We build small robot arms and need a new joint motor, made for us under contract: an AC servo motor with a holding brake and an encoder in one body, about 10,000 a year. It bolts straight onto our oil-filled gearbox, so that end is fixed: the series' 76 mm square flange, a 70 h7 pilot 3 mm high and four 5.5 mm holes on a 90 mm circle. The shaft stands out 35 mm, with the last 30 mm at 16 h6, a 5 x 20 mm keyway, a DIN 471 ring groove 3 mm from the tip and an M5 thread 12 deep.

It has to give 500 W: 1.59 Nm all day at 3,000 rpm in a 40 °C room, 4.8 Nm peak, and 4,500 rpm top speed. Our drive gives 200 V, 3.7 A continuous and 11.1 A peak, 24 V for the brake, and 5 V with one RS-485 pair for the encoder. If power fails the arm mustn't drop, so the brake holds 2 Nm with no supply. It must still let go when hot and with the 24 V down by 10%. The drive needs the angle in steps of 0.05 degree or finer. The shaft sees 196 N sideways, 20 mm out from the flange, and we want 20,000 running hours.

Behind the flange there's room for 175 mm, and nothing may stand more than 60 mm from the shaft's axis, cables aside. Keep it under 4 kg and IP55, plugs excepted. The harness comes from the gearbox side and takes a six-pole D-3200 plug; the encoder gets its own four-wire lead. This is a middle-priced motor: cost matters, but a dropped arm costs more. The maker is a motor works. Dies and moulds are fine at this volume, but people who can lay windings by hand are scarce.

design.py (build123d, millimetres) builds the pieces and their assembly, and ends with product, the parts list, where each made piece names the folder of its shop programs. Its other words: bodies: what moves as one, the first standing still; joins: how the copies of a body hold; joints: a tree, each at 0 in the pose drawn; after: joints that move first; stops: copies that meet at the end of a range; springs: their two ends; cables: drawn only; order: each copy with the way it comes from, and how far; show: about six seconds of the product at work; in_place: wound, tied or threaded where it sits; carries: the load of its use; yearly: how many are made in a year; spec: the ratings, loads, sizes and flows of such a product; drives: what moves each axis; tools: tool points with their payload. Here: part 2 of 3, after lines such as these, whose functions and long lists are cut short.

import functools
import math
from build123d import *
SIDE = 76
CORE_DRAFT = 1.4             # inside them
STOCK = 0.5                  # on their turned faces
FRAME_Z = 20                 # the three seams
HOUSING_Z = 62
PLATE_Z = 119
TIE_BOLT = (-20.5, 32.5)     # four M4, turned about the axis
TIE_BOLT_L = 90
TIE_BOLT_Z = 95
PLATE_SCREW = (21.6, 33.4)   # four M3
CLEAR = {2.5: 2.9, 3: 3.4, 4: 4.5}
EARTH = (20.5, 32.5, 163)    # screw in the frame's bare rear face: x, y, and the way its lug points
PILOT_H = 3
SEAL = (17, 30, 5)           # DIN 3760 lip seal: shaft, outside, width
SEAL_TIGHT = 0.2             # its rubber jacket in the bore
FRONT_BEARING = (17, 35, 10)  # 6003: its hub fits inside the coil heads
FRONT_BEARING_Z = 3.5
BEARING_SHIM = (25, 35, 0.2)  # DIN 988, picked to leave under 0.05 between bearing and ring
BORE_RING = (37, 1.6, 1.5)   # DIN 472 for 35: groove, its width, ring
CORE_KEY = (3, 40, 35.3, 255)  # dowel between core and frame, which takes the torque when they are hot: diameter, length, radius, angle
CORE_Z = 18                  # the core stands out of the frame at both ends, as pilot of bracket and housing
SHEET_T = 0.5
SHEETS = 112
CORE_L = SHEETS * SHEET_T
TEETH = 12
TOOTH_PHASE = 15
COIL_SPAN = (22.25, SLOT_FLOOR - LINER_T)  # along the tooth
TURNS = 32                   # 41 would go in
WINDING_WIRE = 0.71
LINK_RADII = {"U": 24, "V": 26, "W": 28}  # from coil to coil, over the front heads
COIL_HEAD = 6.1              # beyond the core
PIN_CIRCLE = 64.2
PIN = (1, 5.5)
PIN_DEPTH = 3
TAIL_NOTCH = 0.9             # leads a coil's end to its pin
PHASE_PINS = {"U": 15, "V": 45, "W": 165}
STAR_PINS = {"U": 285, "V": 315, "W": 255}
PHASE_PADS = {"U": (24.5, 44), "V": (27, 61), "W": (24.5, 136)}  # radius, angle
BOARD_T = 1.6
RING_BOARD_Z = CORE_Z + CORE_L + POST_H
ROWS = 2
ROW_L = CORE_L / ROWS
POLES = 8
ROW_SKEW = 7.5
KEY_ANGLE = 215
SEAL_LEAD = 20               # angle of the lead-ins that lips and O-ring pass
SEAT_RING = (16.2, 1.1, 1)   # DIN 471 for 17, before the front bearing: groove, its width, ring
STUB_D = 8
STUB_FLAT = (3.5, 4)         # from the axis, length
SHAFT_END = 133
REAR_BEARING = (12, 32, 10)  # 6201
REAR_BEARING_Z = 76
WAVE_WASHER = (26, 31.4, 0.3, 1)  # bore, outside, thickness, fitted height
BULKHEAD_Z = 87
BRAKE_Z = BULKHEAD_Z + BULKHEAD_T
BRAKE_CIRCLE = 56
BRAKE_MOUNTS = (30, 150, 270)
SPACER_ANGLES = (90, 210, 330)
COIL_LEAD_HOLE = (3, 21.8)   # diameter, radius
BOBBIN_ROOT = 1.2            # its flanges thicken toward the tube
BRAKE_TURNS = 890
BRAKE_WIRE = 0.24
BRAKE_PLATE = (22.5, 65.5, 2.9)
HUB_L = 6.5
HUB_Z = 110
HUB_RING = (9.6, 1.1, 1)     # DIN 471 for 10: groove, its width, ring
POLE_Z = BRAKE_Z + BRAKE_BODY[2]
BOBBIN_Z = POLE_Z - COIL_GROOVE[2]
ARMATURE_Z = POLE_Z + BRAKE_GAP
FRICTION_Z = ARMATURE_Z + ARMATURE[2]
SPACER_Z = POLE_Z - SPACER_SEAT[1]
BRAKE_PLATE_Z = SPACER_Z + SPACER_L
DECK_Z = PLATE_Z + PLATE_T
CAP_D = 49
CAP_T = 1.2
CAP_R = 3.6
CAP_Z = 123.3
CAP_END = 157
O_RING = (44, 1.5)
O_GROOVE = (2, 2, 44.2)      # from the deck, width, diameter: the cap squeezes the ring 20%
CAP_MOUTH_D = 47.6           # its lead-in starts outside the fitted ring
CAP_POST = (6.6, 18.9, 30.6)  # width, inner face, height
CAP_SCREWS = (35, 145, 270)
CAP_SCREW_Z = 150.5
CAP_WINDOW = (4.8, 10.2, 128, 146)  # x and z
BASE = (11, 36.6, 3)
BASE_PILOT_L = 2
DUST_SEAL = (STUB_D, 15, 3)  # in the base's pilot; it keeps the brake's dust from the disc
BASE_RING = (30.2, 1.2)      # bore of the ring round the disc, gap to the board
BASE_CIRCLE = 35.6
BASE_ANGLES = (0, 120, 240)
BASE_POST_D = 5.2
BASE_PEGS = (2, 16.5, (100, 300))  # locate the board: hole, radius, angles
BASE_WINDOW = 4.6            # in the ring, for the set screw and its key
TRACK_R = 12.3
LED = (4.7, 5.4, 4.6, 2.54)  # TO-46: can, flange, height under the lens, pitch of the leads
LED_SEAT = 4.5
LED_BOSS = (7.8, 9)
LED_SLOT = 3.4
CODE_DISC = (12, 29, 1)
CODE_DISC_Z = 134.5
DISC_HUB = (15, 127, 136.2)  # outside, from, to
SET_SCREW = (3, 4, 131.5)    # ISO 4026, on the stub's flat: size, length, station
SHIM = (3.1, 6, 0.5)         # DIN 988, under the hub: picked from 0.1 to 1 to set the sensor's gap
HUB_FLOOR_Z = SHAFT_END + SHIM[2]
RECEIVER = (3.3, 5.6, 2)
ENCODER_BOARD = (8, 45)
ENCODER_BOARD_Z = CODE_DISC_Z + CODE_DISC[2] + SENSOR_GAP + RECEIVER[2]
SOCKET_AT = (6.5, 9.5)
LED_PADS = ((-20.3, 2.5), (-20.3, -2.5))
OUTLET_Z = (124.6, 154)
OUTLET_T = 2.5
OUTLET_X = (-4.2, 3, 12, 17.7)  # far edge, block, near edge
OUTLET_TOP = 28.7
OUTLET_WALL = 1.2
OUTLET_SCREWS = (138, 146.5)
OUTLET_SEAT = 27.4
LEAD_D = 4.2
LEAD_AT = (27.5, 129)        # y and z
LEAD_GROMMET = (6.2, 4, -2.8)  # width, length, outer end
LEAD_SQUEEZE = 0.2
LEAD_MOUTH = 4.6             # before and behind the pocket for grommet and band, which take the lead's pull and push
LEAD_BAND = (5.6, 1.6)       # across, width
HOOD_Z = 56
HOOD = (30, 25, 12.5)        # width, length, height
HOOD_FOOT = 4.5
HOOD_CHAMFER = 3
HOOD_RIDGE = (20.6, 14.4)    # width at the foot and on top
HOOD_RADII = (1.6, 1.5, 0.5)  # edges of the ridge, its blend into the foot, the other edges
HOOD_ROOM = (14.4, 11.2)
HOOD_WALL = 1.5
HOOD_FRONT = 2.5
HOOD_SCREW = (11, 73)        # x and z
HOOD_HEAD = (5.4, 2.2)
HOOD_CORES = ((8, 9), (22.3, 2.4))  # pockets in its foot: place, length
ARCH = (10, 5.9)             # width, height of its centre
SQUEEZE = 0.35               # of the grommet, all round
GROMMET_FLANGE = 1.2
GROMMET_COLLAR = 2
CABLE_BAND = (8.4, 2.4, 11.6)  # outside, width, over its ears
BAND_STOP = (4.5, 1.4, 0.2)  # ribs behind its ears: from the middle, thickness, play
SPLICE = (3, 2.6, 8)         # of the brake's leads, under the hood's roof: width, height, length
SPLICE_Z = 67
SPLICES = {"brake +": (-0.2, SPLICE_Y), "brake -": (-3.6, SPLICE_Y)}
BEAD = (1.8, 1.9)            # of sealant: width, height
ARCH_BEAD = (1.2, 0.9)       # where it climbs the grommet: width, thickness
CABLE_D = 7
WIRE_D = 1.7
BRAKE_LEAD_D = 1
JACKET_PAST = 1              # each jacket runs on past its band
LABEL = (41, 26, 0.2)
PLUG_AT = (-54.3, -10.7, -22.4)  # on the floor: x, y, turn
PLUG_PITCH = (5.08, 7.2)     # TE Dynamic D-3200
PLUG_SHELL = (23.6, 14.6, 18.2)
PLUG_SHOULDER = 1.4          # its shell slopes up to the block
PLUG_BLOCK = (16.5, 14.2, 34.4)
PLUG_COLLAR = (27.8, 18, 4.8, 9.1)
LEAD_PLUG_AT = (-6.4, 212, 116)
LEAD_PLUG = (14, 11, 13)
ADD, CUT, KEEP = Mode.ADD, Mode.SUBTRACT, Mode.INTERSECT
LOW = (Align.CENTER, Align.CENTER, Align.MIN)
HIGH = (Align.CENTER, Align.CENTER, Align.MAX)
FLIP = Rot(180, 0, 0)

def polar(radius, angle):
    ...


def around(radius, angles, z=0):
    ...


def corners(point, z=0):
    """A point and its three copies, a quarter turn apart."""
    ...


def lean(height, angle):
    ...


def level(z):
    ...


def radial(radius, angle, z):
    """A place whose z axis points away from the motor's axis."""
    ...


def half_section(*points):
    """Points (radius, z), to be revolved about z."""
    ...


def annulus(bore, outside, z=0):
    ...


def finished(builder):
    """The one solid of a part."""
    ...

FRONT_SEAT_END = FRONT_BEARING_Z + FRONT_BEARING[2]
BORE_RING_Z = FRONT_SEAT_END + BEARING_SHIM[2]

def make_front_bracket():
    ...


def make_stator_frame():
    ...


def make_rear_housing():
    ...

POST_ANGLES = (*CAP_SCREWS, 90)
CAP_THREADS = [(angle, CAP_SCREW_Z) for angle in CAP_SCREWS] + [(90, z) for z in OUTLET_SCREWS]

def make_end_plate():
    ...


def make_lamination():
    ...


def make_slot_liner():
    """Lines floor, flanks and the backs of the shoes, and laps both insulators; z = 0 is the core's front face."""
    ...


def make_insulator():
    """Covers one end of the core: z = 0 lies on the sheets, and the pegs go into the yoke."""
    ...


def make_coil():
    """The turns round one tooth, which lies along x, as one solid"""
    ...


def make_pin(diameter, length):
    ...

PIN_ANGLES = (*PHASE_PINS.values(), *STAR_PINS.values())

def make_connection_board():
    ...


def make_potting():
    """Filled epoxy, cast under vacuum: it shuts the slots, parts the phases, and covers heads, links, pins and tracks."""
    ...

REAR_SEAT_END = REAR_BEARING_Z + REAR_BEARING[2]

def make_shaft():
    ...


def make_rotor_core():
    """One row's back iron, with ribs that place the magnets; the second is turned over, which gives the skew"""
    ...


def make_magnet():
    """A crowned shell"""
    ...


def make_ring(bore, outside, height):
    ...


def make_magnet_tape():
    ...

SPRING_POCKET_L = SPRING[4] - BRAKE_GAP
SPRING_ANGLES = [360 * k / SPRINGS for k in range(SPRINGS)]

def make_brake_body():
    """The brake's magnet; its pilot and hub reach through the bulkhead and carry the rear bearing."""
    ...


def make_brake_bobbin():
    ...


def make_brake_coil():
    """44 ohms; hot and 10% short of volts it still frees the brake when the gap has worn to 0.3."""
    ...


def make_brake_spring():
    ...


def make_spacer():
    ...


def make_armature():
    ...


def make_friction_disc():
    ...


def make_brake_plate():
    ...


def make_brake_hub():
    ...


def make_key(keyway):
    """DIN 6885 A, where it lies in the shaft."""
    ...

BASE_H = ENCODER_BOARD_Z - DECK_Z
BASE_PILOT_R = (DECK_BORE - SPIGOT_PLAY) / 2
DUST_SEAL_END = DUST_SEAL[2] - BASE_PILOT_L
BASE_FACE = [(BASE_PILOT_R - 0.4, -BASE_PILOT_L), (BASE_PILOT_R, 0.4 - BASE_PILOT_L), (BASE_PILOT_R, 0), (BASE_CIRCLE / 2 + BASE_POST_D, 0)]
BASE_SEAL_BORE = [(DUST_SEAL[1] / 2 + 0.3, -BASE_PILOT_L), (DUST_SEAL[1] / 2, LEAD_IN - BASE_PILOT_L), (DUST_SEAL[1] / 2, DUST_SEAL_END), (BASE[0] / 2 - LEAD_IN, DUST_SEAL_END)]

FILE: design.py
@functools.cache
def cast_encoder_base():
    """As it leaves the die, which parts at the underside."""
    bore, outside, thick = BASE
    nose, top, wall = -BASE_PILOT_L - STOCK, BASE_H - BASE_RING[1], lean(BASE_H, CORE_DRAFT)
    with BuildPart() as casting:
        with BuildSketch(level(-STOCK)):
            Circle(outside / 2)
            with Locations(around(BASE_CIRCLE / 2, BASE_ANGLES)):
                Circle(BASE_POST_D / 2 + 0.2)
        extrude(amount=thick + STOCK, taper=1)
        with BuildSketch(level(thick)):
            with Locations(around(BASE_CIRCLE / 2, BASE_ANGLES)):
                Circle(BASE_POST_D / 2 + 0.1)
        extrude(amount=BASE_H - thick, taper=1)
        revolve(half_section((BASE_RING[0] / 2 - wall, thick), (BASE_RING[0] / 2, top), (outside / 2 - wall, top), (outside / 2 - 0.1, thick)), Axis.Z)
        with Locations(around(*BASE_PEGS[1:], top)):
            Cone(BASE_PEGS[0] / 2, BASE_PEGS[0] / 2 - 0.05, BASE_RING[1] + BOARD_T, align=LOW)
        with Locations((-TRACK_R, 0, thick)):
            Cone(LED_BOSS[0] / 2 + 0.2, LED_BOSS[0] / 2, LED_BOSS[1] - thick, align=LOW)
        # pilot in the end plate, cored for the seal
        pilot, seal = BASE_PILOT_R + STOCK, DUST_SEAL[1] / 2 - STOCK
        revolve(half_section((0, -STOCK), (pilot + 0.1, -STOCK), (pilot, nose), (0, nose)), Axis.Z)
        revolve(half_section((0, thick), (bore / 2 + 0.1, thick), (bore / 2, DUST_SEAL_END - STOCK), (seal - 0.1, DUST_SEAL_END - STOCK), (seal, nose), (0, nose)), Axis.Z, mode=CUT)
        with Locations(around(BASE_CIRCLE / 2, BASE_ANGLES, -STOCK)):
            Cone(CLEAR[2.5] / 2 + 0.25, CLEAR[2.5] / 2 - 0.1, BASE_H + STOCK, align=LOW, mode=CUT)
        # the LED's seat, and a slot for its leads
        with Locations((-TRACK_R, 0, LED_SEAT)):
            Cone(LED[1] / 2 + 0.03, LED[1] / 2 + 0.3, BASE_H - LED_SEAT, align=LOW, mode=CUT)
        with BuildSketch(level(-STOCK)):
            with Locations((1 - TRACK_R, 0)):
                Rectangle(10, LED_SLOT, align=(Align.MAX, Align.CENTER))
        extrude(amount=BASE_H + STOCK, taper=-CORE_DRAFT, mode=CUT)
        with BuildSketch(level(SET_SCREW[2] - DECK_Z - BASE_WINDOW / 2)):
            with PolarLocations(BASE_PEGS[1], 1, KEY_ANGLE):
                Rectangle(6, BASE_WINDOW)
        extrude(amount=BASE_H, taper=-CORE_DRAFT, mode=CUT)
    return finished(casting)


def make_encoder_base():
    """Holds the dust seal, the LED under the disc's tracks and the board over them; its ring guards the disc"""
    front = -BASE_PILOT_L - 1
    with BuildPart() as base:
        add(cast_encoder_base())
        revolve(half_section((BASE_SEAL_BORE[-1][0], front), *BASE_SEAL_BORE[::-1], *BASE_FACE, (BASE_FACE[-1][0], front)), Axis.Z, mode=CUT)
    return finished(base)


DISC_HUB_L = DISC_HUB[2] - DISC_HUB[1]
DISC_HUB_OUTSIDE = [(CODE_DISC[0] / 2 - 0.35, DISC_HUB_L), (CODE_DISC[0] / 2 - 0.05, DISC_HUB_L - 0.3), (CODE_DISC[0] / 2 - 0.05, CODE_DISC_Z - DISC_HUB[1]),
                    (DISC_HUB[0] / 2, CODE_DISC_Z - DISC_HUB[1]), (DISC_HUB[0] / 2, 0.3), (DISC_HUB[0] / 2 - 0.3, 0)]
DISC_HUB_BORE = [(STUB_D / 2 + 0.3, 0), (STUB_D / 2, 0.3), (STUB_D / 2, HUB_FLOOR_Z - DISC_HUB[1]), (CLEAR[3] / 2, HUB_FLOOR_Z - DISC_HUB[1])]


def make_disc_hub():
    """The seat leaves the disc 0.05 all round, in which its tracks are set to run true"""
    with BuildPart() as hub:
        revolve(half_section(*DISC_HUB_OUTSIDE, *DISC_HUB_BORE, (CLEAR[3] / 2, DISC_HUB_L)), Axis.Z)
        with Locations(radial(0, 0, SET_SCREW[2] - DISC_HUB[1])):
            Cylinder(SET_SCREW[0] / 2, DISC_HUB[0], align=LOW, mode=CUT)
    return finished(hub)


BOARD_NOTCH = (CAP_POST[0] + 1, CAP_POST[1] - 0.4)
BOARD_HOLE_D = 2.7
LED_HOLE_D = 0.7


def make_encoder_board():
    with BuildPart() as board:
        with BuildSketch():
            Circle(ENCODER_BOARD[1] / 2)
            Circle(ENCODER_BOARD[0] / 2, mode=CUT)
            for angle in POST_ANGLES:
                with Locations(Rot(0, 0, angle) * Pos(BOARD_NOTCH[1] + 5, 0)):
                    RectangleRounded(10, BOARD_NOTCH[0], 1, mode=CUT)
            with Locations(around(BASE_CIRCLE / 2, BASE_ANGLES)):
                Circle(BOARD_HOLE_D / 2, mode=CUT)
            with Locations(around(*BASE_PEGS[1:])):
                Circle(BASE_PEGS[0] / 2, mode=CUT)
            with Locations(*LED_PADS):
                Circle(LED_HOLE_D / 2, mode=CUT)
        extrude(amount=BOARD_T)
    return finished(board)


def make_receiver():
    with BuildPart() as receiver:
        Box(*RECEIVER, align=HIGH)
    return finished(receiver)


def make_socket():
    """JST GH, four poles, side entry, with its plug; the wires leave toward +y."""
    with BuildPart() as socket:
        Box(8.25, 4.05, 4.25, align=LOW)
        with Locations((0, 3, 0.6)):
            Box(6.25, 2, 3, align=LOW)
        with Locations((0, 2.5, 3.6)):
            Box(2.5, 3, 1, align=LOW)
    return finished(socket)


def make_led():
    """A can with a collimating glass lens."""
    can, flange, height, pitch = LED
    with BuildPart() as led:
        Cylinder(flange / 2, 0.4, align=LOW)
        Cylinder(can / 2, height, align=LOW)
        with Locations((0, 0, height - 1)):
            Sphere(can / 2 - 0.15)
        with GridLocations(0, pitch, 1, 2):
            Cylinder(0.45 / 2, 3.5, align=HIGH)
    return finished(led)


CAP_L = CAP_END - CAP_Z
CAP_LEAD_IN = [(CAP_MOUTH_D / 2, 0), (CAP_D / 2 - CAP_T - 0.2, lean(CAP_MOUTH_D / 2 - CAP_D / 2 + CAP_T + 0.2, 90 - SEAL_LEAD))]


def drawn_cap(outside, length, radius):
    """The space within the cap's inner or outer skin."""
    with BuildPart() as space:
        Cylinder(outside / 2, length, align=LOW)
        fillet(space.edges().sort_by(Axis.Z)[-1], radius)
    return space.part


def make_encoder_cap():
    x0, x1, z0, z1 = CAP_WINDOW
    with BuildPart() as cap:
        add(drawn_cap(CAP_D, CAP_L, CAP_R))
        add(drawn_cap(CAP_D - 2 * CAP_T, CAP_L - CAP_T, CAP_R - CAP_T), mode=CUT)
        revolve(half_section((0, 0), *CAP_LEAD_IN, (0, CAP_LEAD_IN[1][1])), Axis.Z, mode=CUT)
        with Locations([radial(CAP_D / 2, angle, z - CAP_Z) for angle, z in CAP_THREADS]):
            Cylinder(CLEAR[2.5] / 2, 4, mode=CUT)
        # window for the leads, under the outlet
        with BuildSketch(Plane.XZ):
            with Locations(((x0 + x1) / 2, (z0 + z1) / 2 - CAP_Z)):
                RectangleRounded(x1 - x0, z1 - z0, 1.5)
        extrude(amount=-CAP_D, mode=CUT)
    return finished(cap)


OUTLET_L = OUTLET_Z[1] - OUTLET_Z[0]
OUTLET_FOOT = math.sqrt((CAP_D / 2) ** 2 - (OUTLET_X[3] - 1.2) ** 2)


def arch(width, centre, bottom, plane):
    """A round-topped opening whose sides lean out toward the bottom."""
    half, splay = width / 2, lean(centre - bottom, 1.5)
    with BuildSketch(plane) as opening:
        with BuildLine():
            top = ThreePointArc((half, centre), (0, centre + half), (-half, centre))
            Polyline(top @ 1, (-half - splay, bottom), (half + splay, bottom), top @ 0)
        make_face()
    return opening.sketch


def make_cable_outlet():
    """A saddle on the cap. Its origin is on the motor's axis, z is up, and y runs forward from its rear end."""
    far, block_far, block_near, near = OUTLET_X
    height, lead = LEAD_AT[0], OUTLET_Z[1] - LEAD_AT[1]
    across = lambda x: Plane((x, lead, 0), x_dir=(0, 1, 0), z_dir=(1, 0, 0))
    with BuildPart() as outlet:
        with BuildSketch(level(OUTLET_FOOT)):
            with Locations((far, 0)):
                Rectangle(near - far, OUTLET_L, align=Align.MIN)
        extrude(amount=12, taper=1)
        Cylinder(CAP_D / 2 + OUTLET_T, 4 * OUTLET_L, rotation=(90, 0, 0), mode=KEEP)
        with BuildSketch(level(OUTLET_FOOT)):
            with Locations((block_far - 0.2, 0)):
                Rectangle(block_near - block_far + 0.4, OUTLET_L, align=Align.MIN)
        extrude(amount=OUTLET_TOP - OUTLET_FOOT, taper=1)
        # arch over the grommet, and seats of the screws
        extrude(arch(LEAD_GROMMET[0] + 2 * OUTLET_WALL - 0.6, height + 0.3, OUTLET_FOOT + 2, across(far + 0.4)), amount=block_near - far - 0.8)
        seats = [(0, OUTLET_Z[1] - z, OUTLET_SEAT) for z in OUTLET_SCREWS]
        with Locations(seats):
            Cone(3.1, 2.9, 2, align=HIGH)
        Cylinder(CAP_D / 2, 4 * OUTLET_L, rotation=(90, 0, 0), mode=CUT)
        with BuildSketch(level(OUTLET_FOOT)):
            with Locations((block_far + OUTLET_WALL, OUTLET_WALL + 0.1)):
                Rectangle(block_near - block_far - 2 * OUTLET_WALL, lead - OUTLET_WALL, align=Align.MIN)
        extrude(amount=OUTLET_TOP - OUTLET_WALL - OUTLET_FOOT, taper=1, mode=CUT)
        extrude(arch(LEAD_GROMMET[0] - 2 * LEAD_SQUEEZE, height, OUTLET_FOOT, across(LEAD_GROMMET[2])), amount=LEAD_GROMMET[1] + LEAD_BAND[1] + 0.2, mode=CUT)
        extrude(arch(LEAD_MOUTH, height, OUTLET_FOOT, across(far - 1)), amount=block_near - OUTLET_WALL - 0.4 - far + 1, mode=CUT)
        with Locations(seats):
            Cylinder(CLEAR[2.5] / 2, 5, align=HIGH, mode=CUT)
        # shallow dimple at the rear of the top
        with BuildSketch(level(OUTLET_TOP)):
            with Locations(((block_far + block_near) / 2 - 1, 4.5)):
                RectangleRounded(4, 3, 0.8)
        extrude(amount=-0.4, mode=CUT)
    return finished(outlet)


def make_lead_grommet():
    """Along z, round the encoder lead"""
    width, length, _ = LEAD_GROMMET
    with BuildPart() as grommet:
        extrude(arch(width, 0, CAP_D / 2 - 0.3 - LEAD_AT[0], Plane.XY), amount=length)
        Cylinder(LEAD_D / 2, length, align=LOW, mode=CUT)
    return finished(grommet)


def make_lead_band():
    """Crimped on the encoder lead; its square foot can't turn between the outlet's walls"""
    across, width = LEAD_BAND
    with BuildPart() as band:
        extrude(arch(across, 0, -across / 2, Plane.XY), amount=width)
        Cylinder(LEAD_D / 2, width, align=LOW, mode=CUT)
    return finished(band)


# ---------------------------------------------------------------- Hood: z is up, y runs back from its front face

HOOD_SCREWS = [(side * HOOD_SCREW[0], HOOD_SCREW[1] - HOOD_Z) for side in (-1, 1)]


def hood_plan(grow=0):
    half, length, bevel = HOOD[0] / 2 + grow, HOOD[1] + grow, HOOD_CHAMFER + 0.6 * grow
    with BuildSketch() as plan:
        Polygon((bevel - half, -grow), (half - bevel, -grow), (half, bevel - grow), (half, length), (-half, length), (-half, bevel - grow), align=None)
        fillet(plan.vertices(), 0.8 + grow)
    return plan.sketch


COLLAR_Y = HOOD_FRONT + 0.1
BAND_Y = COLLAR_Y + GROMMET_COLLAR


def hood_room():
    """The space inside, less two ribs that keep the cable from being pushed in"""
    length, roof = HOOD[1], HOOD[2] - HOOD_WALL
    inner, thick, play = BAND_STOP
    with BuildPart() as room:
        with BuildSketch(Plane.XY):
            with Locations((0, HOOD_FRONT)):
                Rectangle(HOOD_ROOM[0], length - HOOD_FRONT - 1.3, align=(Align.CENTER, Align.MIN))
        with BuildSketch(level(roof)):
            with Locations((0, HOOD_FRONT + 0.2)):
                Rectangle(HOOD_ROOM[1], length - HOOD_FRONT - 3.3, align=(Align.CENTER, Align.MIN))
        loft()
        with BuildSketch(level(roof)):
            with Locations((0, BAND_Y + CABLE_BAND[1] + play + thick / 2)):
                with GridLocations(2 * inner + 4, 0, 2, 1):
                    Rectangle(4, thick)
        extrude(amount=-roof, taper=1, mode=CUT)
    return room.part


def make_hood():
    width, length, height = HOOD
    ridge_r, blend_r, edge_r = HOOD_RADII
    with BuildPart() as hood:
        for z, across, back in ((HOOD_FOOT, HOOD_RIDGE[0], length - 0.6), (height, HOOD_RIDGE[1], length - 1.8)):
            with BuildSketch(level(z)):
                with Locations((0, back)):
                    Rectangle(across, length + 5, align=(Align.CENTER, Align.MAX))
        loft()
        fillet(hood.edges().filter_by(lambda e: e.center().Z > HOOD_FOOT + 0.1 and e.center().Y > 2 and abs(e.center().X) > 1), ridge_r)
        Box(2 * width, 3 * length, HOOD_FOOT, align=LOW)
        fillet(hood.edges().filter_by(lambda e: abs(e.center().Z - HOOD_FOOT) < 0.01 and 2 < e.center().Y < length and abs(e.center().X) < width / 2), blend_r)
        extrude(hood_plan(), amount=height, taper=1, mode=KEEP)
        fillet(hood.edges().filter_by(lambda e: min(v.Z for v in e.vertices()) > HOOD_FOOT - 0.01 and (e.center().Y < HOOD_CHAMFER + 1 or abs(e.center().X) > width / 2 - 0.2)), edge_r)
        add(hood_room(), mode=CUT)
        extrude(arch(*ARCH, 0, Plane.XZ.offset(1)), amount=-HOOD_FRONT - 2, mode=CUT)
        # the foot is cored from below
        with BuildSketch():
            for y, long in HOOD_CORES:
                with Locations([(x, y) for x, _ in HOOD_SCREWS]):
                    RectangleRounded(4.4, long, 0.8)
        extrude(amount=HOOD_FOOT - HOOD_WALL, mode=CUT)
        # the screws' counterbores scallop the ridge
        with Locations([(x, y, HOOD_FOOT - HOOD_HEAD[1]) for x, y in HOOD_SCREWS]):
            Cone(HOOD_HEAD[0] / 2, HOOD_HEAD[0] / 2 + 0.2, height, align=LOW, mode=CUT)
            Cylinder(CLEAR[2.5] / 2, HOOD_FOOT, align=HIGH, mode=CUT)
    return finished(hood)


def make_sealant_bead():
    """Stands round the hood's foot, and runs up over the grommet."""
    flange = ARCH[0] + 2 * GROMMET_FLANGE
    with BuildPart() as bead:
        extrude(arch(flange + 2 * ARCH_BEAD[0], ARCH[1] - ARCH_BEAD[1], 0, Plane.XZ.offset(-0.5)), amount=0.5 + ARCH_BEAD[1])
        fillet(bead.faces().sort_by(Axis.Y)[0].edges().filter_by(lambda e: e.center().Z > 0.1), 0.8)
        with BuildPart() as foot:
            extrude(hood_plan(BEAD[0]), amount=BEAD[1])
            fillet(foot.faces().sort_by(Axis.Z)[-1].edges(), 1.3)
        extrude(hood_plan(), amount=HOOD[2] + 1, taper=1, mode=CUT)
        extrude(arch(flange, ARCH[1], -SQUEEZE, Plane.XZ.offset(-0.5)), amount=BEAD[0] + 1, mode=CUT)
    return finished(bead)


def make_cable_grommet():
    """Fills the hood's arch: a flange outside, and a collar inside, on which the cable's band bears."""
    width, centre = ARCH
    with BuildPart() as grommet:
        extrude(arch(width + 2 * GROMMET_FLANGE, centre, -SQUEEZE, Plane.XZ), amount=GROMMET_FLANGE)
        fillet(grommet.faces().sort_by(Axis.Y)[0].edges().filter_by(lambda e: e.center().Z > 0.1), 0.9)
        extrude(arch(width + 2 * SQUEEZE, centre, -SQUEEZE, Plane.XZ), amount=-COLLAR_Y)
        with Locations((0, COLLAR_Y, -SQUEEZE)):
            Box(width + 2, GROMMET_COLLAR, centre + 1, align=(Align.CENTER, Align.MIN, Align.MIN))
        extrude(arch(width - 0.4, centre, -SQUEEZE, Plane.XZ.offset(-COLLAR_Y)), amount=-GROMMET_COLLAR)
        with Locations((0, 0, centre)):
            Cylinder(CABLE_D / 2, 20, rotation=(90, 0, 0), mode=CUT)
    return finished(grommet)


def make_cable_band():
    """Crimped on the jacket; its ears are wider than the arch, so the hood takes the cable's pull"""
    outside, width, ears = CABLE_BAND
    with BuildPart() as band:
        with BuildSketch():
            Circle(outside / 2)
            RectangleRounded(ears, outside - CABLE_D + 0.6, 0.6)
            Circle(CABLE_D / 2, mode=CUT)
        extrude(amount=width)
    return finished(band)


def make_splice():
    """A crimp in its sleeve."""
    with BuildPart() as splice:
        with BuildSketch():
            RectangleRounded(*SPLICE[:2], 0.6)
        extrude(amount=SPLICE[2])
    return finished(splice)


def make_label():
    with BuildPart() as label:
        with BuildSketch():
            RectangleRounded(*LABEL[:2], 1)
        extrude(amount=LABEL[2])
    return finished(label)


# ---------------------------------------------------------------- Bought parts, simply drawn

PLUG_CAVITIES = {(i, j): (i * PLUG_PITCH[0], j * PLUG_PITCH[1] / 2) for i in (-1, 0, 1) for j in (-1, 1)}
CRIMP_DEPTH = 4


def make_power_plug():
    """Six-pole free-hanging tab housing with its contacts; it stands on its mouth."""
    length, width, step = PLUG_SHELL
    block, depth, height = PLUG_BLOCK
    collar_l, collar_w, collar_from, collar_to = PLUG_COLLAR
    with BuildPart() as plug:
        with BuildSketch():
            RectangleRounded(length, width, 1)
        extrude(amount=step)
        with BuildSketch(level(collar_from)):
            RectangleRounded(collar_l, collar_w, 1.2)
        extrude(amount=collar_to - collar_from)
        with BuildSketch(level(collar_to)):
            RectangleRounded(collar_l - 1.6, collar_w - 1.6, 0.5)
            RectangleRounded(length, width, 1, mode=CUT)
        extrude(amount=-2.5, mode=CUT)
        with BuildSketch(level(step)):
            RectangleRounded(length, width, 1)
        with BuildSketch(level(step + PLUG_SHOULDER)):
            RectangleRounded(block, depth, 0.6)
        loft()
        extrude(plug.faces().sort_by(Axis.Z)[-1], amount=height - step - PLUG_SHOULDER)
        with BuildSketch(level(step + PLUG_SHOULDER)):
            with GridLocations(PLUG_PITCH[0], width, 4, 2):
                Rectangle(1, 1)
            with GridLocations((length + block) / 2, 6.6, 2, 2):
                Rectangle(1.7, 4.8)
        extrude(amount=collar_to - step - PLUG_SHOULDER, mode=CUT)
        with BuildSketch(level(height)):
            with Locations(list(PLUG_CAVITIES.values())):
                Rectangle(2.4, 5.4)
                Rectangle(4.2, 3.2)
        extrude(amount=-CRIMP_DEPTH, mode=CUT)
        with BuildSketch():
            Rectangle(length - 2.4, width - 2.4)
            with Locations(list(PLUG_CAVITIES.values())):
                Rectangle(0.6, 2.5, mode=CUT)
        extrude(amount=7, mode=CUT)
        # latch on the far end
        with Locations((length / 2 - 1.2, width / 2 - 2, step)):
            Box(1.4, 2.5, 2, align=LOW)
    return finished(plug)


def make_lead_plug():
    """Four-pole housing with its latch; the wires enter at x = 0."""
    length, width, height = LEAD_PLUG
    with BuildPart() as plug:
        with BuildSketch(Plane.YZ):
            with Locations((0, height / 2)):
                RectangleRounded(width, height, 1)
        extrude(amount=length)
        with Locations((length - 5, 0, height)):
            Box(10, 4, 1.6, align=LOW)
        with Locations((length, 0, height / 2)):
            Box(12, width - 2, height - 2, mode=CUT)
    return finished(plug)


def make_lead_plug_retainer():
    with BuildPart() as retainer:
        with BuildSketch(Plane.YZ):
            with Locations((0, LEAD_PLUG[2] / 2)):
                RectangleRounded(6, LEAD_PLUG[2] - 1.5, 1)
        extrude(amount=-1.5)
    return finished(retainer)


def make_bearing_ring(bearing, outer):
    bore, outside, width = bearing
    split = bore + 0.32 * (outside - bore)
    with BuildPart() as ring:
        extrude(annulus(split + 0.4, outside) if outer else annulus(bore, split), amount=width)
        chamfer(ring.edges().filter_by(GeomType.CIRCLE).group_by(SortBy.RADIUS)[-1 if outer else 0], 0.5)
    return finished(ring)


def make_oil_seal():
    """Its open side, with the garter spring, faces the reducer's oil."""
    shaft, outside, width = SEAL[0] / 2, (SEAL[1] + SEAL_TIGHT) / 2, SEAL[2]
    with BuildPart() as seal:
        revolve(half_section((outside, 0), (outside, width - 0.5), (outside - 0.5, width), (shaft + 0.6, width), (shaft + 0.7, 2.6), (shaft - 0.2, 1.5), (shaft + 0.7, 0.5),
                             (shaft + 2.5, 0.5), (shaft + 2.5, 2.4), (shaft + 2, 2.9), (shaft + 2, width - 1.2), (outside - 1.7, width - 1.2), (outside - 1.7, 0)), Axis.Z)
        with Locations((0, 0, 1.5)):
            Torus(shaft + 2.6, 0.7)
    return finished(seal)


def make_dust_seal():
    """A single lip without a spring; it points toward the brake."""
    shaft, outside, width = DUST_SEAL[0] / 2, (DUST_SEAL[1] + SEAL_TIGHT) / 2, DUST_SEAL[2]
    with BuildPart() as seal:
        revolve(half_section((outside, 0), (outside, width - 0.3), (outside - 0.3, width), (shaft + 0.6, width), (shaft + 0.7, 1.8), (shaft - 0.15, 0.6), (shaft + 0.5, 0.2),
                             (shaft + 1.5, 1.8), (outside - 1.1, 1.8), (outside - 1.1, 0)), Axis.Z)
    return finished(seal)


def make_circlip(groove, band, thick, inside):
    """DIN 472 in a bore, or DIN 471 on a shaft."""
    way = -1 if inside else 1
    with BuildPart() as clip:
        with BuildSketch():
            Circle(groove / 2 + (0 if inside else band))
            Circle(groove / 2 - (band if inside else 0), mode=CUT)
            eyes = around(groove / 2 + way * 0.6 * band, (-16, 16) if inside else (-22, 22))
            with Locations(eyes):
                Circle(0.55 * band)
                Circle(0.25 * band, mode=CUT)
            Rectangle(groove, 2 * (eyes[1][1] - 0.5 * band), align=(Align.MIN, Align.CENTER), mode=CUT)
        extrude(amount=thick)
    return finished(clip)


def make_wave_washer():
    bore, outside, thick, fitted = WAVE_WASHER
    rise = fitted - thick + 0.04
    with BuildPart() as washer:
        rims = [Edge.make_spline([(*polar(d / 2, a), rise / 2 * (1 + math.cos(math.radians(3 * a))) - 0.02) for a in range(0, 360, 10)], periodic=True, parameters=list(range(37)))
                for d in (bore, outside)]
        add(Solid.extrude(Face.make_surface_from_curves(*rims), (0, 0, thick)))
    return finished(washer)


def make_o_ring():
    with BuildPart() as ring:
        Torus((O_RING[0] + O_RING[1]) / 2, O_RING[1] / 2)
    return finished(ring)


LUG_T = 0.8
TOOTHED_WASHER = (3.2, 6, 0.4)


def make_toothed_washer():
    """DIN 6797 A, pressed flat."""
    bore, outside, thick = TOOTHED_WASHER
    with BuildPart() as washer:
        with BuildSketch():
            add(annulus(bore, outside))
            with PolarLocations(outside / 2, 6):
                Rectangle(1.3, 1, mode=CUT)
        extrude(amount=thick)
    return finished(washer)


def make_earth_lug():
    with BuildPart() as lug:
        with BuildSketch():
            Circle(5.5 / 2)
            Rectangle(5, 2.6, align=(Align.MIN, Align.CENTER))
            Circle(3.2 / 2, mode=CUT)
        extrude(amount=LUG_T)
        with Locations((5.8, 0, 1.2)):
            Cylinder(1.3, 3, rotation=(0, 90, 0))
    return finished(lug)


def make_screw(size, length, kind):
    """ISO 4762 "cap", ISO 7045 "pan", ISO 7380 "button", ISO 4026 "set" or ISO 10642 "countersunk"; the shank points to -z."""
    r, tip = size / 2, 0.12 * size
    shank = [(0, -length), (r - tip, -length), (r, tip - length)]
    if kind == "cap":
        rim, top = {3: 5.5, 4: 7}[size] / 2, size
        head = [(r, 0), (rim, 0), (rim, 0.9 * top), (rim - 0.1 * top, top)]
    elif kind in ("pan", "button"):
        rim, top = {"pan": {2.5: (2.5, 2.1), 3: (2.8, 2.4)}, "button": {3: (2.85, 1.65)}}[kind][size]
        head = [(r, 0), (rim, 0), (rim, 0.45 * top), (0.85 * rim, 0.8 * top), (0.55 * rim, top)]
    elif kind == "set":
        top, head = 0, [(r, -tip), (r - tip, 0)]
    else:
        rim, top = 1.12 * size, 0
        head = [(r, r - rim), (rim, 0)]
    with BuildPart() as screw:
        revolve(half_section(*shank, *head, (0, top)), Axis.Z)
        with BuildSketch(level(top)):
            if kind == "pan":
                for angle in (0, 90):
                    Rectangle(1.1 * size, 0.25 * size, rotation=angle)
            else:
                RegularPolygon({"cap": {3: 2.5, 4: 3}[size], "button": 2, "set": 1.5, "countersunk": 2}[kind] / 2, 6, major_radius=False)
        extrude(amount=-0.45 * size, mode=CUT)
    return finished(screw)


# ---------------------------------------------------------------- Places

AXIS_H = SIDE / 2
MOTOR = Location(Plane((0, 0, AXIS_H), x_dir=(-1, 0, 0), z_dir=(0, 1, 0)))
ON_TOP = Pos(0, HOOD_Z, SIDE)
LEAD_BAND_X = LEAD_GROMMET[2] + LEAD_GROMMET[1]
POWER_PLUG = Pos(*PLUG_AT[:2], 0) * Rot(0, 0, PLUG_AT[2])
LEAD_PLUG_PLACE = Pos(*LEAD_PLUG_AT[:2], 0) * Rot(0, 0, LEAD_PLUG_AT[2])
TOOTH_ANGLES = [TOOTH_PHASE + 360 * k / TEETH for k in range(TEETH)]
EARTH_LUG = MOTOR * Pos(*EARTH[:2], HOUSING_Z + TOOTHED_WASHER[2]) * Rot(0, 0, EARTH[2])


def at(z, turn=0):
    """On the motor's axis."""
    return MOTOR * Pos(0, 0, z) * Rot(0, 0, turn)


def each(points, part):
    return [MOTOR * Pos(*point) * part for point in points]


if __name__ == "__main__":
    lamination, liner, insulator, coil, pin = make_lamination(), make_slot_liner(), make_insulator(), make_coil(), make_pin(*PIN)
    rotor_core, magnet = make_rotor_core(), make_magnet()
    cap_screw, long_pan_screw = make_screw(2.5, 5, "pan"), make_screw(2.5, 8, "pan")
    hood_screw = make_screw(2.5, 6, "pan")
    assembly = Compound(children=[
        at(0) * make_front_bracket(),  # Front bracket-1
        at(FRAME_Z) * make_stator_frame(),  # Stator frame-1
        at(HOUSING_Z) * make_rear_housing(),  # Rear housing-1
        at(PLATE_Z) * make_end_plate(),  # End plate-1
        *each(corners(TIE_BOLT, TIE_BOLT_Z), make_screw(4, TIE_BOLT_L, "cap")),  # Tie bolt
        *each(corners(PLATE_SCREW, DECK_Z), make_screw(3, 10, "countersunk")),  # End plate screw
        at(-PILOT_H) * make_oil_seal(),  # Oil seal-1
        at(FRONT_BEARING_Z) * make_bearing_ring(FRONT_BEARING, True),  # Front bearing outer ring-1
        at(FRONT_BEARING_Z) * make_bearing_ring(FRONT_BEARING, False),  # Front bearing inner ring-1
        at(FRONT_SEAT_END) * make_ring(*BEARING_SHIM),  # Bearing shim-1
        at(BORE_RING_Z, 90) * make_circlip(BORE_RING[0], 3.4, BORE_RING[2], True),  # Bearing circlip-1
        at(FRONT_BEARING_Z - SEAT_RING[2]) * make_circlip(SEAT_RING[0], 2.3, SEAT_RING[2], False),  # Shaft circlip-1
        at(REAR_BEARING_Z) * make_bearing_ring(REAR_BEARING, True),  # Rear bearing outer ring-1
        at(REAR_BEARING_Z) * make_bearing_ring(REAR_BEARING, False),  # Rear bearing inner ring-1
        at(REAR_SEAT_END) * make_wave_washer(),  # Wave washer-1
        *[at(CORE_Z + k * SHEET_T, TOOTH_PHASE) * lamination for k in range(SHEETS)],  # Stator lamination
        *[at(CORE_Z, angle) * liner for angle in TOOTH_ANGLES],  # Slot liner
        MOTOR * Pos(*polar(*CORE_KEY[2:]), (FRAME_Z + HOUSING_Z - CORE_KEY[1]) / 2) * make_pin(*CORE_KEY[:2]),  # Core dowel-1
        at(CORE_Z, TOOTH_PHASE) * FLIP * insulator,  # Stator insulator-1
        at(CORE_Z + CORE_L, TOOTH_PHASE) * insulator,  # Stator insulator-2
        *[at(CORE_Z + CORE_L / 2, angle) * coil for angle in TOOTH_ANGLES],  # Stator coil
        *each(around(PIN_CIRCLE / 2, PIN_ANGLES, RING_BOARD_Z - PIN_DEPTH), pin),  # Terminal pin
        at(RING_BOARD_Z) * make_connection_board(),  # Connection board-1
        at(0) * make_potting(),  # Stator potting-1
        EARTH_LUG * Pos(0, 0, -TOOTHED_WASHER[2]) * make_toothed_washer(),  # Earth washer-1
        EARTH_LUG * make_earth_lug(),  # Earth lug-1

        EARTH_LUG * Pos(0, 0, LUG_T) * make_screw(3, 8, "pan"),  # Earth screw-1
        at(0, KEY_ANGLE) * make_shaft(),  # Shaft-1
        at(0, KEY_ANGLE) * make_key("rotor cores"),  # Rotor key-1
        at(CORE_Z, KEY_ANGLE) * rotor_core,  # Rotor core-1
        at(CORE_Z + CORE_L, KEY_ANGLE) * FLIP * rotor_core,  # Rotor core-2
        *[at(CORE_Z + row * ROW_L, KEY_ANGLE + (0.5 - row) * ROW_SKEW + 360 * k / POLES) * magnet for row in range(ROWS) for k in range(POLES)],  # Rotor magnet
        at(CORE_Z) * make_magnet_tape(),  # Magnet tape-1
        at(BRAKE_Z) * make_brake_body(),  # Brake body-1
        at(BOBBIN_Z) * make_brake_bobbin(),  # Brake bobbin-1
        at(BOBBIN_Z + BOBBIN_ROOT) * make_brake_coil(),  # Brake coil-1
        *each(around(BRAKE_CIRCLE / 2, BRAKE_MOUNTS, BULKHEAD_Z), FLIP * make_screw(3, 10, "button")),  # Brake body screw
        *each(around(BRAKE_CIRCLE / 2, SPRING_ANGLES, POLE_Z - SPRING_POCKET_L), make_brake_spring()),  # Brake spring
        *each(around(BRAKE_CIRCLE / 2, SPACER_ANGLES, SPACER_Z), make_spacer()),  # Brake spacer
        at(ARMATURE_Z) * make_armature(),  # Armature-1
        at(0, KEY_ANGLE) * make_key("brake hub"),  # Hub key-1
        at(HUB_Z, KEY_ANGLE) * make_brake_hub(),  # Brake hub-1
        at(HUB_Z + HUB_L + 0.05) * make_circlip(HUB_RING[0], 1.8, HUB_RING[2], False),  # Hub circlip-1
        at(FRICTION_Z, KEY_ANGLE) * make_friction_disc(),  # Friction disc-1
        at(BRAKE_PLATE_Z) * make_brake_plate(),  # Brake plate-1
        *each(around(BRAKE_CIRCLE / 2, SPACER_ANGLES, BRAKE_PLATE_Z + BRAKE_PLATE[2]), make_screw(3, 20, "countersunk")),  # Brake plate screw
        at(DECK_Z) * make_encoder_base(),  # Encoder base-1
        at(DECK_Z - BASE_PILOT_L) * make_dust_seal(),  # Dust seal-1
        MOTOR * Pos(-TRACK_R, 0, DECK_Z + LED_SEAT) * make_led(),  # Encoder LED-1
        at(SHAFT_END) * make_ring(*SHIM),  # Disc shim-1
        at(DISC_HUB[1], KEY_ANGLE) * make_disc_hub(),  # Disc hub-1
        MOTOR * radial(STUB_FLAT[0] + SET_SCREW[1], KEY_ANGLE, SET_SCREW[2]) * make_screw(*SET_SCREW[:2], "set"),  # Hub set screw-1
        at(CODE_DISC_Z) * make_ring(*CODE_DISC),  # Code disc-1
        at(DISC_HUB[2]) * make_screw(3, 8, "cap"),  # Disc screw-1
        at(ENCODER_BOARD_Z) * make_encoder_board(),  # Encoder board-1
        MOTOR * Pos(-TRACK_R, 0, ENCODER_BOARD_Z) * make_receiver(),  # Encoder receiver-1
        MOTOR * Pos(*SOCKET_AT, ENCODER_BOARD_Z + BOARD_T) * make_socket(),  # Encoder socket-1
        *each(around(BASE_CIRCLE / 2, BASE_ANGLES, ENCODER_BOARD_Z + BOARD_T), make_screw(2.5, 20, "pan")),  # Board screw
        at(DECK_Z + O_GROOVE[0] + O_GROOVE[1] / 2) * make_o_ring(),  # Cap O-ring-1
        at(CAP_Z) * make_encoder_cap(),  # Encoder cap-1
        *[MOTOR * radial(CAP_D / 2, angle, CAP_SCREW_Z) * cap_screw for angle in CAP_SCREWS],  # Cap screw
        Pos(0, OUTLET_Z[1], AXIS_H) * Rot(0, 0, 180) * make_cable_outlet(),  # Cable outlet-1
        MOTOR * Pos(LEAD_GROMMET[2], *LEAD_AT) * Rot(0, 90, 0) * make_lead_grommet(),  # Lead grommet-1
        MOTOR * Pos(LEAD_BAND_X, *LEAD_AT) * Rot(0, 90, 0) * make_lead_band(),  # Lead band-1
        *[MOTOR * radial(OUTLET_SEAT, 90, z) * long_pan_screw for z in OUTLET_SCREWS],  # Outlet screw
        ON_TOP * make_cable_grommet(),  # Cable grommet-1
        ON_TOP * Pos(0, BAND_Y, ARCH[1]) * Rot(-90, 0, 0) * make_cable_band(),  # Cable band-1
        *each([(*spot, SPLICE_Z) for spot in SPLICES.values()], make_splice()),  # Brake splice
        ON_TOP * make_hood(),  # Cable hood-1
        *[ON_TOP * Pos(x, y, HOOD_FOOT - HOOD_HEAD[1]) * hood_screw for x, y in HOOD_SCREWS],  # Hood screw
        ON_TOP * make_sealant_bead(),  # Sealant bead-1
        MOTOR * radial(SIDE / 2, 0, (FRAME_Z + HOUSING_Z) / 2) * make_label(),  # Label-1
        POWER_PLUG * make_power_plug(),  # Power plug-1
        LEAD_PLUG_PLACE * make_lead_plug(),  # Encoder plug-1
        LEAD_PLUG_PLACE * make_lead_plug_retainer(),  # Encoder plug retainer-1
    ])


# ---------------------------------------------------------------- Product

def copies(name, count, first=1):
    return [f"{name}-{k}" for k in range(first, first + count)]


def world(x, y, z):
    """A point of the motor's frame."""
    return (-x, z, y + AXIS_H)


def placed(place, *point):
    return tuple((place * Pos(*point)).position)


def cable(d, finish, points, start=None, end=None):
    """Through these points; it heads from the one before to the one after, or as given at its ends."""
    spots = [Vector(p) for p in points]
    ways = [((b - a).normalized() + (c - b).normalized()) for a, b, c in zip(spots, spots[1:], spots[2:])]
    ways = [Vector(start) if start else spots[1] - spots[0], *ways, Vector(end) if end else spots[-1] - spots[-2]]
    return {"d": d, "finish": finish, "through": [["frame", [round(v, 2) for v in p], [round(v, 3) for v in w.normalized()]] for p, w in zip(spots, ways)]}


FRONT, REAR, UP, DOWN = [0, -1, 0], [0, 1, 0], [0, 0, 1], [0, 0, -1]
BODY_BLACK = "#57545a paint"
CABLE_H = SIDE + ARCH[1]
JACKET = [(0, HOOD_Z + BAND_Y + CABLE_BAND[1] + JACKET_PAST, CABLE_H), (0, HOOD_Z - 3, CABLE_H), (-1.5, 45.4, 81.8), (-7, 36.2, 81.9), (-17, 27.4, 81.3), (-29, 18.6, 78.9), (-40, 11.1, 74.6), (-47, 6.2, 68.6),
          (-51.3, 2.9, 60.6)]
LEAD_START = LEAD_BAND_X + LEAD_BAND[1] + JACKET_PAST
LEAD_END = (-3, 193, 4)

# Each core of the power cable: colour, cavity in the plug, and its way from the jacket's end
CORES = {"U": ("red", (-1, -1), [(-52.9, 3.4, 62), (-56.4, -0.5, 53), (-58.6, -6.5, 44.4)]),
         "V": ("white", (0, 1), [(-50, 4.7, 61), (-52.2, -0.9, 47.5), (-50.5, -5.2, 41.5)]),
         "W": ("black", (0, -1), [(-51.6, 4.6, 61.2), (-54.8, -2.4, 49.5), (-55.4, -9, 41.5)]),
         "earth": ("#4db380", (-1, 1), [(-49.2, 2.8, 61.5), (-49.2, -1.4, 53.1), (-49.2, -6.4, 44.7), (-52.5, -7.5, 38.5)]),
         "brake +": ("yellow", (1, -1), [(-52.2, 1.7, 62.6), (-53, -2.2, 54.2), (-51, -9.5, 44.7)]),
         "brake -": ("yellow", (1, 1), [(-50.5, 1.6, 62.3), (-50.7, -2, 52), (-47, -7.3, 42.5)])}


def dropped(x, start):
    """A core's way from the jacket down through the slot, in the motor's frame."""
    return [(*start, JACKET[0][1]), (x, 41.8, 70), (x, 38.6, 75), (x, 34.9, 79.9), (x + math.copysign(0.3, x), 31.5, 83.2)]


def on_pad(phase):
    """The core lies flat on the board's rear face."""
    return (*polar(*PHASE_PADS[phase]), LEAD_Z - WIRE_D / 4)


MID = CABLE_H - AXIS_H
LEAD_Z = RING_BOARD_Z + BOARD_T + WIRE_D / 2
INNER_CORES = {"U": dropped(WIRE_D / 2, (0, MID - 2)) + [(3.2, 26, LEAD_Z), (9.5, 21.8, LEAD_Z), (14.5, 19.4, LEAD_Z), on_pad("U")],
               "V": dropped(1.5 * WIRE_D, (1.8, MID - 1)) + [(5.3, 27.3, LEAD_Z), (9.5, 25.2, LEAD_Z), on_pad("V")],
               "W": dropped(-WIRE_D / 2, (-1.8, MID - 1)) + [(-3.2, 26, LEAD_Z), (-9.5, 21.8, LEAD_Z), (-14.5, 19.4, LEAD_Z), on_pad("W")],
               "earth": [(1.8, MID + 1, JACKET[0][1]), (3, 46.2, 69), (4.1, 45.4, 74), (4.7, 41, 76.8), (4.8, 36.6, 73.5), (4.8, 35.7, 68), (8.5, 35, 64.8),
                         placed(MOTOR.inverse() * EARTH_LUG, 7.3, 0, 1.2)],
               "brake +": [(0, MID + 2, JACKET[0][1]), (*SPLICES["brake +"], SPLICE_Z)],
               "brake -": [(-1.8, MID + 1, JACKET[0][1]), (*SPLICES["brake -"], SPLICE_Z)]}


def brake_lead(name, x, side):
    """From its splice under the hood, through the slot and the brake body, to the coil; it comes with the housing."""
    hole = (side * 0.6 * BRAKE_LEAD_D, COIL_LEAD_HOLE[1])
    way = [(*SPLICES[name], SPLICE_Z + SPLICE[2]), (x, 44.5, 77.8), (x, 39, 77.4), (x, 35, 80.1), (x, 31.5, 84), ((x + hole[0]) / 2, 26.5, 85.6),
           (hole[0], hole[1] + 1.3, 85.8), (*hole, BULKHEAD_Z + 1), (*hole, BOBBIN_Z + BOBBIN_ROOT)]
    return cable(BRAKE_LEAD_D, "yellow plastic", [world(*point) for point in way], REAR)


def power_core(name):
    """In one length: from its pad, lug or splice in the motor through the jacket to its contact in the plug."""
    colour, cavity, tail = CORES[name]
    head = [world(*point) for point in INNER_CORES[name][::-1]]
    first, last = Vector(head[-1]) - Vector(JACKET[0]), Vector(tail[0]) - Vector(JACKET[-1])
    laid = [Vector(point) + first + (last - first) * k / (len(JACKET) - 1) for k, point in enumerate(JACKET)]
    contact = [placed(POWER_PLUG, *PLUG_CAVITIES[cavity], PLUG_BLOCK[2] - depth) for depth in (0, CRIMP_DEPTH)]
    return cable(WIRE_D, f"{colour} plastic", head + laid[1:] + tail[1:] + contact)


def coil_links(phase):
    """The winding wire from each coil of a phase to the next, a quarter turn on; its glass sleeving is left off"""
    start = PHASE_PINS[phase]
    step = 90 if (STAR_PINS[phase] - start) % 360 == 270 else -90
    rise = ((0, 0), (0.15, 0.9), (0.33, 1), (0.5, 1), (0.67, 1), (0.85, 0.9), (1, 0))
    return [cable(WINDING_WIRE, "copper", [world(*polar(LINK_RADII[phase], start + step * (k + part)), CORE_Z - COIL_HEAD - high) for part, high in rise]) for k in range(3)]


def coil_tail(angle):
    """From the first or last coil of a phase to its pin."""
    notch = RING_BOARD_Z - TAIL_NOTCH / 2
    way = ((COIL_SPAN[1] - 2.5, CORE_Z + CORE_L + COIL_HEAD), (COIL_SPAN[1], notch), ((PIN_CIRCLE - PIN[0]) / 2, notch))
    return cable(WINDING_WIRE, "copper", [world(*polar(radius, angle), z) for radius, z in way])


LEAD_WIRES = {"5 V": ("red", 0, 8.5), "0 V": ("black", 1, 7.2), "data +": ("#3050c0", 2, 3), "data -": ("#a8d0f0", 3, 4.3)}
SOCKET_MOUTH = (SOCKET_AT[1] + 4, ENCODER_BOARD_Z + BOARD_T + 2.1)

# Electrics. The drive stands in its own cabinet, with the fuses, the overload cut-out, the power stage, the brake's switch and suppressor, and the stop circuit that cuts both.
#   Phases U, V, W: from the drive, 200 V, 3.7 A rated and 11.1 A peak; power plug -> red, white and black cores (0.75 mm2) -> connection board -> pin -> four coils in series -> star.
#   Earth: power plug -> green core -> lug, on a toothed washer that bites the frame's bare turned face, under an M3 screw of its own; bare joint faces and the screws bond the other metal to it.
#   Brake: from the drive, 24 V, 0.55 A; power plug -> two yellow cores -> splices under the hood -> the brake's own leads -> brake coil.
#   Encoder: from the drive, 5 V, 0.15 A, and one RS-485 pair; encoder plug -> four-core lead -> socket on the encoder board, which feeds the LED and reads the receiver and its own temperature.
CABLES = [
    cable(CABLE_D, "#625e60 plastic", JACKET, FRONT),
    *[power_core(name) for name in CORES],
    brake_lead("brake +", -2.4, 1), brake_lead("brake -", -3.6, -1),
    *[link for phase in PHASE_PINS for link in coil_links(phase)],
    *[coil_tail(angle) for angle in PIN_ANGLES],
    cable(LEAD_D, "black plastic", [world(LEAD_START, *LEAD_AT), world(-5, *LEAD_AT), (19, 130, 62.5), (33, 134, 51), (42, 146, 25), (39, 163, 6), (25, 177, 2.2), (8, 186, 3), LEAD_END], (1, 0, 0)),
    *[cable(1, f"{colour} plastic", [(LEAD_END[0], LEAD_END[1], LEAD_END[2] + (height - 5.75) / 2.5), placed(LEAD_PLUG_PLACE, -9, 0, (height + LEAD_END[2]) / 2),
                                     placed(LEAD_PLUG_PLACE, -1.5, 0, height)]) for colour, pole, height in LEAD_WIRES.values()],
    *[cable(1, f"{colour} plastic", [world(LEAD_START, LEAD_AT[0] + 0.5 - pole // 2, LEAD_AT[1] + 0.5 - pole % 2), world(6.8 + 1.2 * (pole % 2), 26.2 - 1.1 * (pole // 2), 133),
                                     world(6.8 + 1.2 * (pole % 2), 25 - 1.1 * (pole // 2), 139 - 0.3 * (pole // 2)), world(SOCKET_AT[0] + 1.25 * (pole - 1.5) + 1, 18.5, SOCKET_MOUTH[1]),
                                     world(SOCKET_AT[0] + 1.25 * (pole - 1.5), *SOCKET_MOUTH)], (-1, 0, 0), DOWN) for colour, pole, height in LEAD_WIRES.values()],
    *[cable(0.7, f"{colour} plastic", [world(-TRACK_R, side * LED[3] / 2, DECK_Z + 1.5), world(-17, side * 1, DECK_Z + 1.6), world(-19.6, side * 1.3, DECK_Z + 5), world(x, y, ENCODER_BOARD_Z)], None, REAR)
      for colour, side, (x, y) in (("red", 1, LED_PADS[0]), ("black", -1, LED_PADS[1]))],
]

IN_FRAME = slice(round((FRAME_Z + 1 - CORE_Z) / SHEET_T), round((HOUSING_Z - 1 - CORE_Z) / SHEET_T))
LAMINATIONS, MAGNETS = copies("Stator lamination", SHEETS), copies("Rotor magnet", ROWS * POLES)
FRONT_RINGS, REAR_RINGS = [[f"{end} bearing {ring} ring-1" for ring in ("outer", "inner")] for end in ("Front", "Rear")]


def made(folder, material, finish):
    return {"folder": folder, "material": material, "finish": finish}


def bought(name, material, finish, grams, **more):
    return {"bought": name, "material": material, "finish": finish, "grams": grams, **more}


def put(names, way=REAR, travel=30):
    return {"put": [names] if isinstance(names, str) else names, "from": way, "travel": travel}


def outward(angle):
    x, y = polar(1, angle)
    return [round(-x, 4), 0, round(y, 4)]


product = {
    "name": "AC servo motor, 76 mm flange, 500 W, with brake and encoder",
    "yearly": 10000,
    "pieces": {
        "Front bracket": made("front_bracket", "aluminium A380", "aluminium"),
        "Stator frame": made("stator_frame", "aluminium 6063-T6", BODY_BLACK),
        "Rear housing": made("rear_housing", "aluminium A380", BODY_BLACK),
        "End plate": made("end_plate", "aluminium A380", BODY_BLACK),
        "Stator lamination": made("stator_lamination", "electrical steel M400-50A", "steel"),      # core-plated, and stacked with bonding varnish
        "Stator insulator": made("stator_insulator", "PPS-GF40", "#e8dcb8 plastic"),
        "Connection board": made("connection_board", "FR4", "green"),
        "Shaft": made("shaft", "steel C45", "steel"),
        "Rotor core": made("rotor_core", "sintered steel", "steel"),
        "Brake body": made("brake_body", "cold-heading steel C10C", "blackened steel"),
        "Brake bobbin": made("brake_bobbin", "PBT-GF30 V0", "#e8dcb8 plastic"),
        "Brake spring": made("brake_spring", "spring steel", "steel"),
        "Brake spacer": made("brake_spacer", "free-cutting steel 11SMnPb30", "steel"),
        "Armature": made("armature", "mild steel S235", "steel"),
        "Friction disc": made("friction_disc", "bakelite", "#5a4632 plastic"),      # a phenolic lining with fibres and friction fillers
        "Brake plate": made("brake_plate", "mild steel S235", "steel"),
        "Brake hub": made("brake_hub", "sintered steel", "steel"),
        "Encoder base": made("encoder_base", "aluminium A380", "aluminium"),
        "Disc hub": made("disc_hub", "brass C360", "brass"),
        "Encoder board": made("encoder_board", "FR4", "green"),
        "Encoder cap": made("encoder_cap", "steel DC01", "yellow zinc"),
        "Cable outlet": made("cable_outlet", "PBT-GF30", "#57545a plastic"),
        "Lead grommet": made("lead_grommet", "rubber NBR", "black rubber"),
        "Cable hood": made("cable_hood", "PBT-GF30 V0", "#57545a plastic"),
        "Cable grommet": made("cable_grommet", "rubber NBR", "black rubber"),
        "Label": made("label", "PET", "white plastic"),
        # every screw but the earth screw is set with thread locker, and those that pass the skin have sealant under the head
        "Tie bolt": {"bought": f"ISO4762 M4x{TIE_BOLT_L}"},
        "End plate screw": {"bought": "ISO10642 M3x10"},
        "Earth screw": {"bought": "ISO7045 M3x8"},
        "Brake body screw": {"bought": "ISO7380 M3x10"},
        "Brake plate screw": {"bought": "ISO10642 M3x20"},
        "Disc screw": {"bought": "ISO4762 M3x8"},
        "Hub set screw": {"bought": f"ISO4026 M{SET_SCREW[0]}x{SET_SCREW[1]}"},
        "Board screw": {"bought": "ISO7045 M2.5x20"},
        "Cap screw": {"bought": "ISO7045 M2.5x5", "finish": "yellow zinc"},
        "Outlet screw": {"bought": "ISO7045 M2.5x8", "finish": "yellow zinc"},
        "Hood screw": {"bought": "ISO7045 M2.5x6", "finish": "blackened steel"},
        "Core dowel": {"bought": f"ISO2338 {CORE_KEY[0]}x{CORE_KEY[1]}"},
        # sealed and greased; balls, cages and seals are left out
        "Front bearing outer ring": {"bought": "BEARING 6003", "grams": 28},
        "Front bearing inner ring": {"bought": "BEARING 6003", "grams": 12},
        "Rear bearing outer ring": {"bought": "BEARING 6201", "grams": 26},
        "Rear bearing inner ring": {"bought": "BEARING 6201", "grams": 11},
        "Cap O-ring": {"bought": f"ORING {O_RING[0]}x{O_RING[1]}"},
        "Encoder LED": bought("collimated infrared encoder LED 850 nm, TO-46 with glass lens, half angle 1.5 degrees, 25 mA, 125 C", "glass", "nickel", 0.3),      # can and lens are drawn as one
        "Oil seal": bought("radial shaft seal DIN 3760 A 17x30x5 NBR", "rubber NBR", "black rubber", 4),
        "Dust seal": bought("greased lip seal G 8x15x3 NBR", "rubber NBR", "black rubber", 0.7),
        "Bearing shim": bought("shim ring DIN 988 25x35x0.2", "spring steel", "steel", 0.7),
        "Shaft circlip": bought("retaining ring DIN 471 17x1", "spring steel", "blackened steel", 0.8, flexible=True),
        "Bearing circlip": bought("retaining ring DIN 472 35x1.5", "spring steel", "blackened steel", 3.5, flexible=True),
        "Hub circlip": bought("retaining ring DIN 471 10x1", "spring steel", "blackened steel", 0.4, flexible=True),
        "Wave washer": bought("bearing preload wave washer 26x31.4x0.3, free height 2.5, 50 N", "spring steel", "blackened steel", 0.6, flexible=True),
        "Hub key": bought("parallel key DIN 6885 A 3x3x6", "steel C45", "steel", 0.4),
        "Rotor key": bought("parallel key DIN 6885 A 4x4x50", "steel C45", "steel", 6.2),
        "Stator potting": bought("alumina-filled epoxy potting resin, class F, 2.1 g/cm3", "bakelite", "black plastic", 77),
        "Slot liner": bought("aramid slot paper 0.25, class F", "card", "#efe6c8 plastic", 0.45),
        "Stator coil": bought(f"enamelled copper winding wire {WINDING_WIRE}, class F, {TURNS} turns, 3.7 A", "copper", "copper", 20),      # weighed with the resin between its turns
        "Terminal pin": bought("tinned terminal pin 1 x 5.5", "brass C260", "tin", 0.04),
        "Earth lug": bought("crimp ring lug M3, 0.75 mm2", "copper", "tin", 0.25),
        "Brake splice": bought("crimp butt splice 0.25 to 0.75 mm2 with insulating sleeve, 600 V", "copper", "yellow plastic", 0.2),
        "Earth washer": bought("toothed lock washer DIN 6797 A 3.2", "spring steel", "zinc steel", 0.05),
        "Rotor magnet": bought("NdFeB N42SH arc magnet 12 x 3 x 28, nickel-plated", "steel", "nickel", 6.7),
        "Magnet tape": bought("resin-impregnated glass banding tape", "fabric", "#c8b070 plastic", 3),
        # the coils are bought as wire and wound in place; each is drawn as one solid
        "Brake coil": bought(f"enamelled copper winding wire {BRAKE_WIRE}, {BRAKE_TURNS} turns, brake coil 24 V 13 W", "copper", "copper", 47),
        "Disc shim": bought("shim ring DIN 988 3x6x0.5", "spring steel", "steel", 0.08),
        "Code disc": bought("chrome-on-glass code disc 29 x 12 x 1, 2000 lines with index and commutation tracks", "glass", "clear", 1.4),
        "Encoder receiver": bought("optical encoder receiver array with reticle, comparators and LED control, 5 V, 125 C", "PC", "black plastic", 0.1),
        "Encoder socket": bought("JST GH 4-pole connector, socket SM04B-GHS-TB with keyed plug", "PA6", "#efe6d0 plastic", 0.4),      # the lead's plug is drawn in it as one piece
        "Cable band": bought("two-ear crimp band for 7 mm cable", "stainless steel 304", "steel", 0.4),
        "Lead band": bought("square-footed crimp band for 4.2 mm cable", "brass C260", "tin", 0.2),
        "Sealant bead": bought("liquid gasket on a nitrile base", "rubber NBR", "black rubber", 0.4),      # no silicone near lining and optics
        "Power plug": bought("TE Dynamic D-3200 6-pole connector plug with crimp contacts, 600 V 12 A", "PBT-GF30", "#6b666b plastic", 14),
        "Encoder plug": bought("4-pole encoder connector plug with crimp contacts and retainer", "PA6", "white plastic", 3),
        "Encoder plug retainer": bought("4-pole encoder connector plug with crimp contacts and retainer", "PA6", "black plastic", 0.2),
    },
    "bodies": {
        "frame": [],
        # the friction disc turns with the rotor, and floats along its hub by the brake's gap
        "rotor": ["Shaft-1", "Rotor key-1", *copies("Rotor core", ROWS), *MAGNETS, "Magnet tape-1", FRONT_RINGS[1], "Shaft circlip-1", REAR_RINGS[1], "Hub key-1", "Brake hub-1", "Hub circlip-1",
                  "Friction disc-1", "Disc shim-1", "Disc hub-1", "Hub set screw-1", "Code disc-1", "Disc screw-1"],
        "armature": ["Armature-1"],
    },
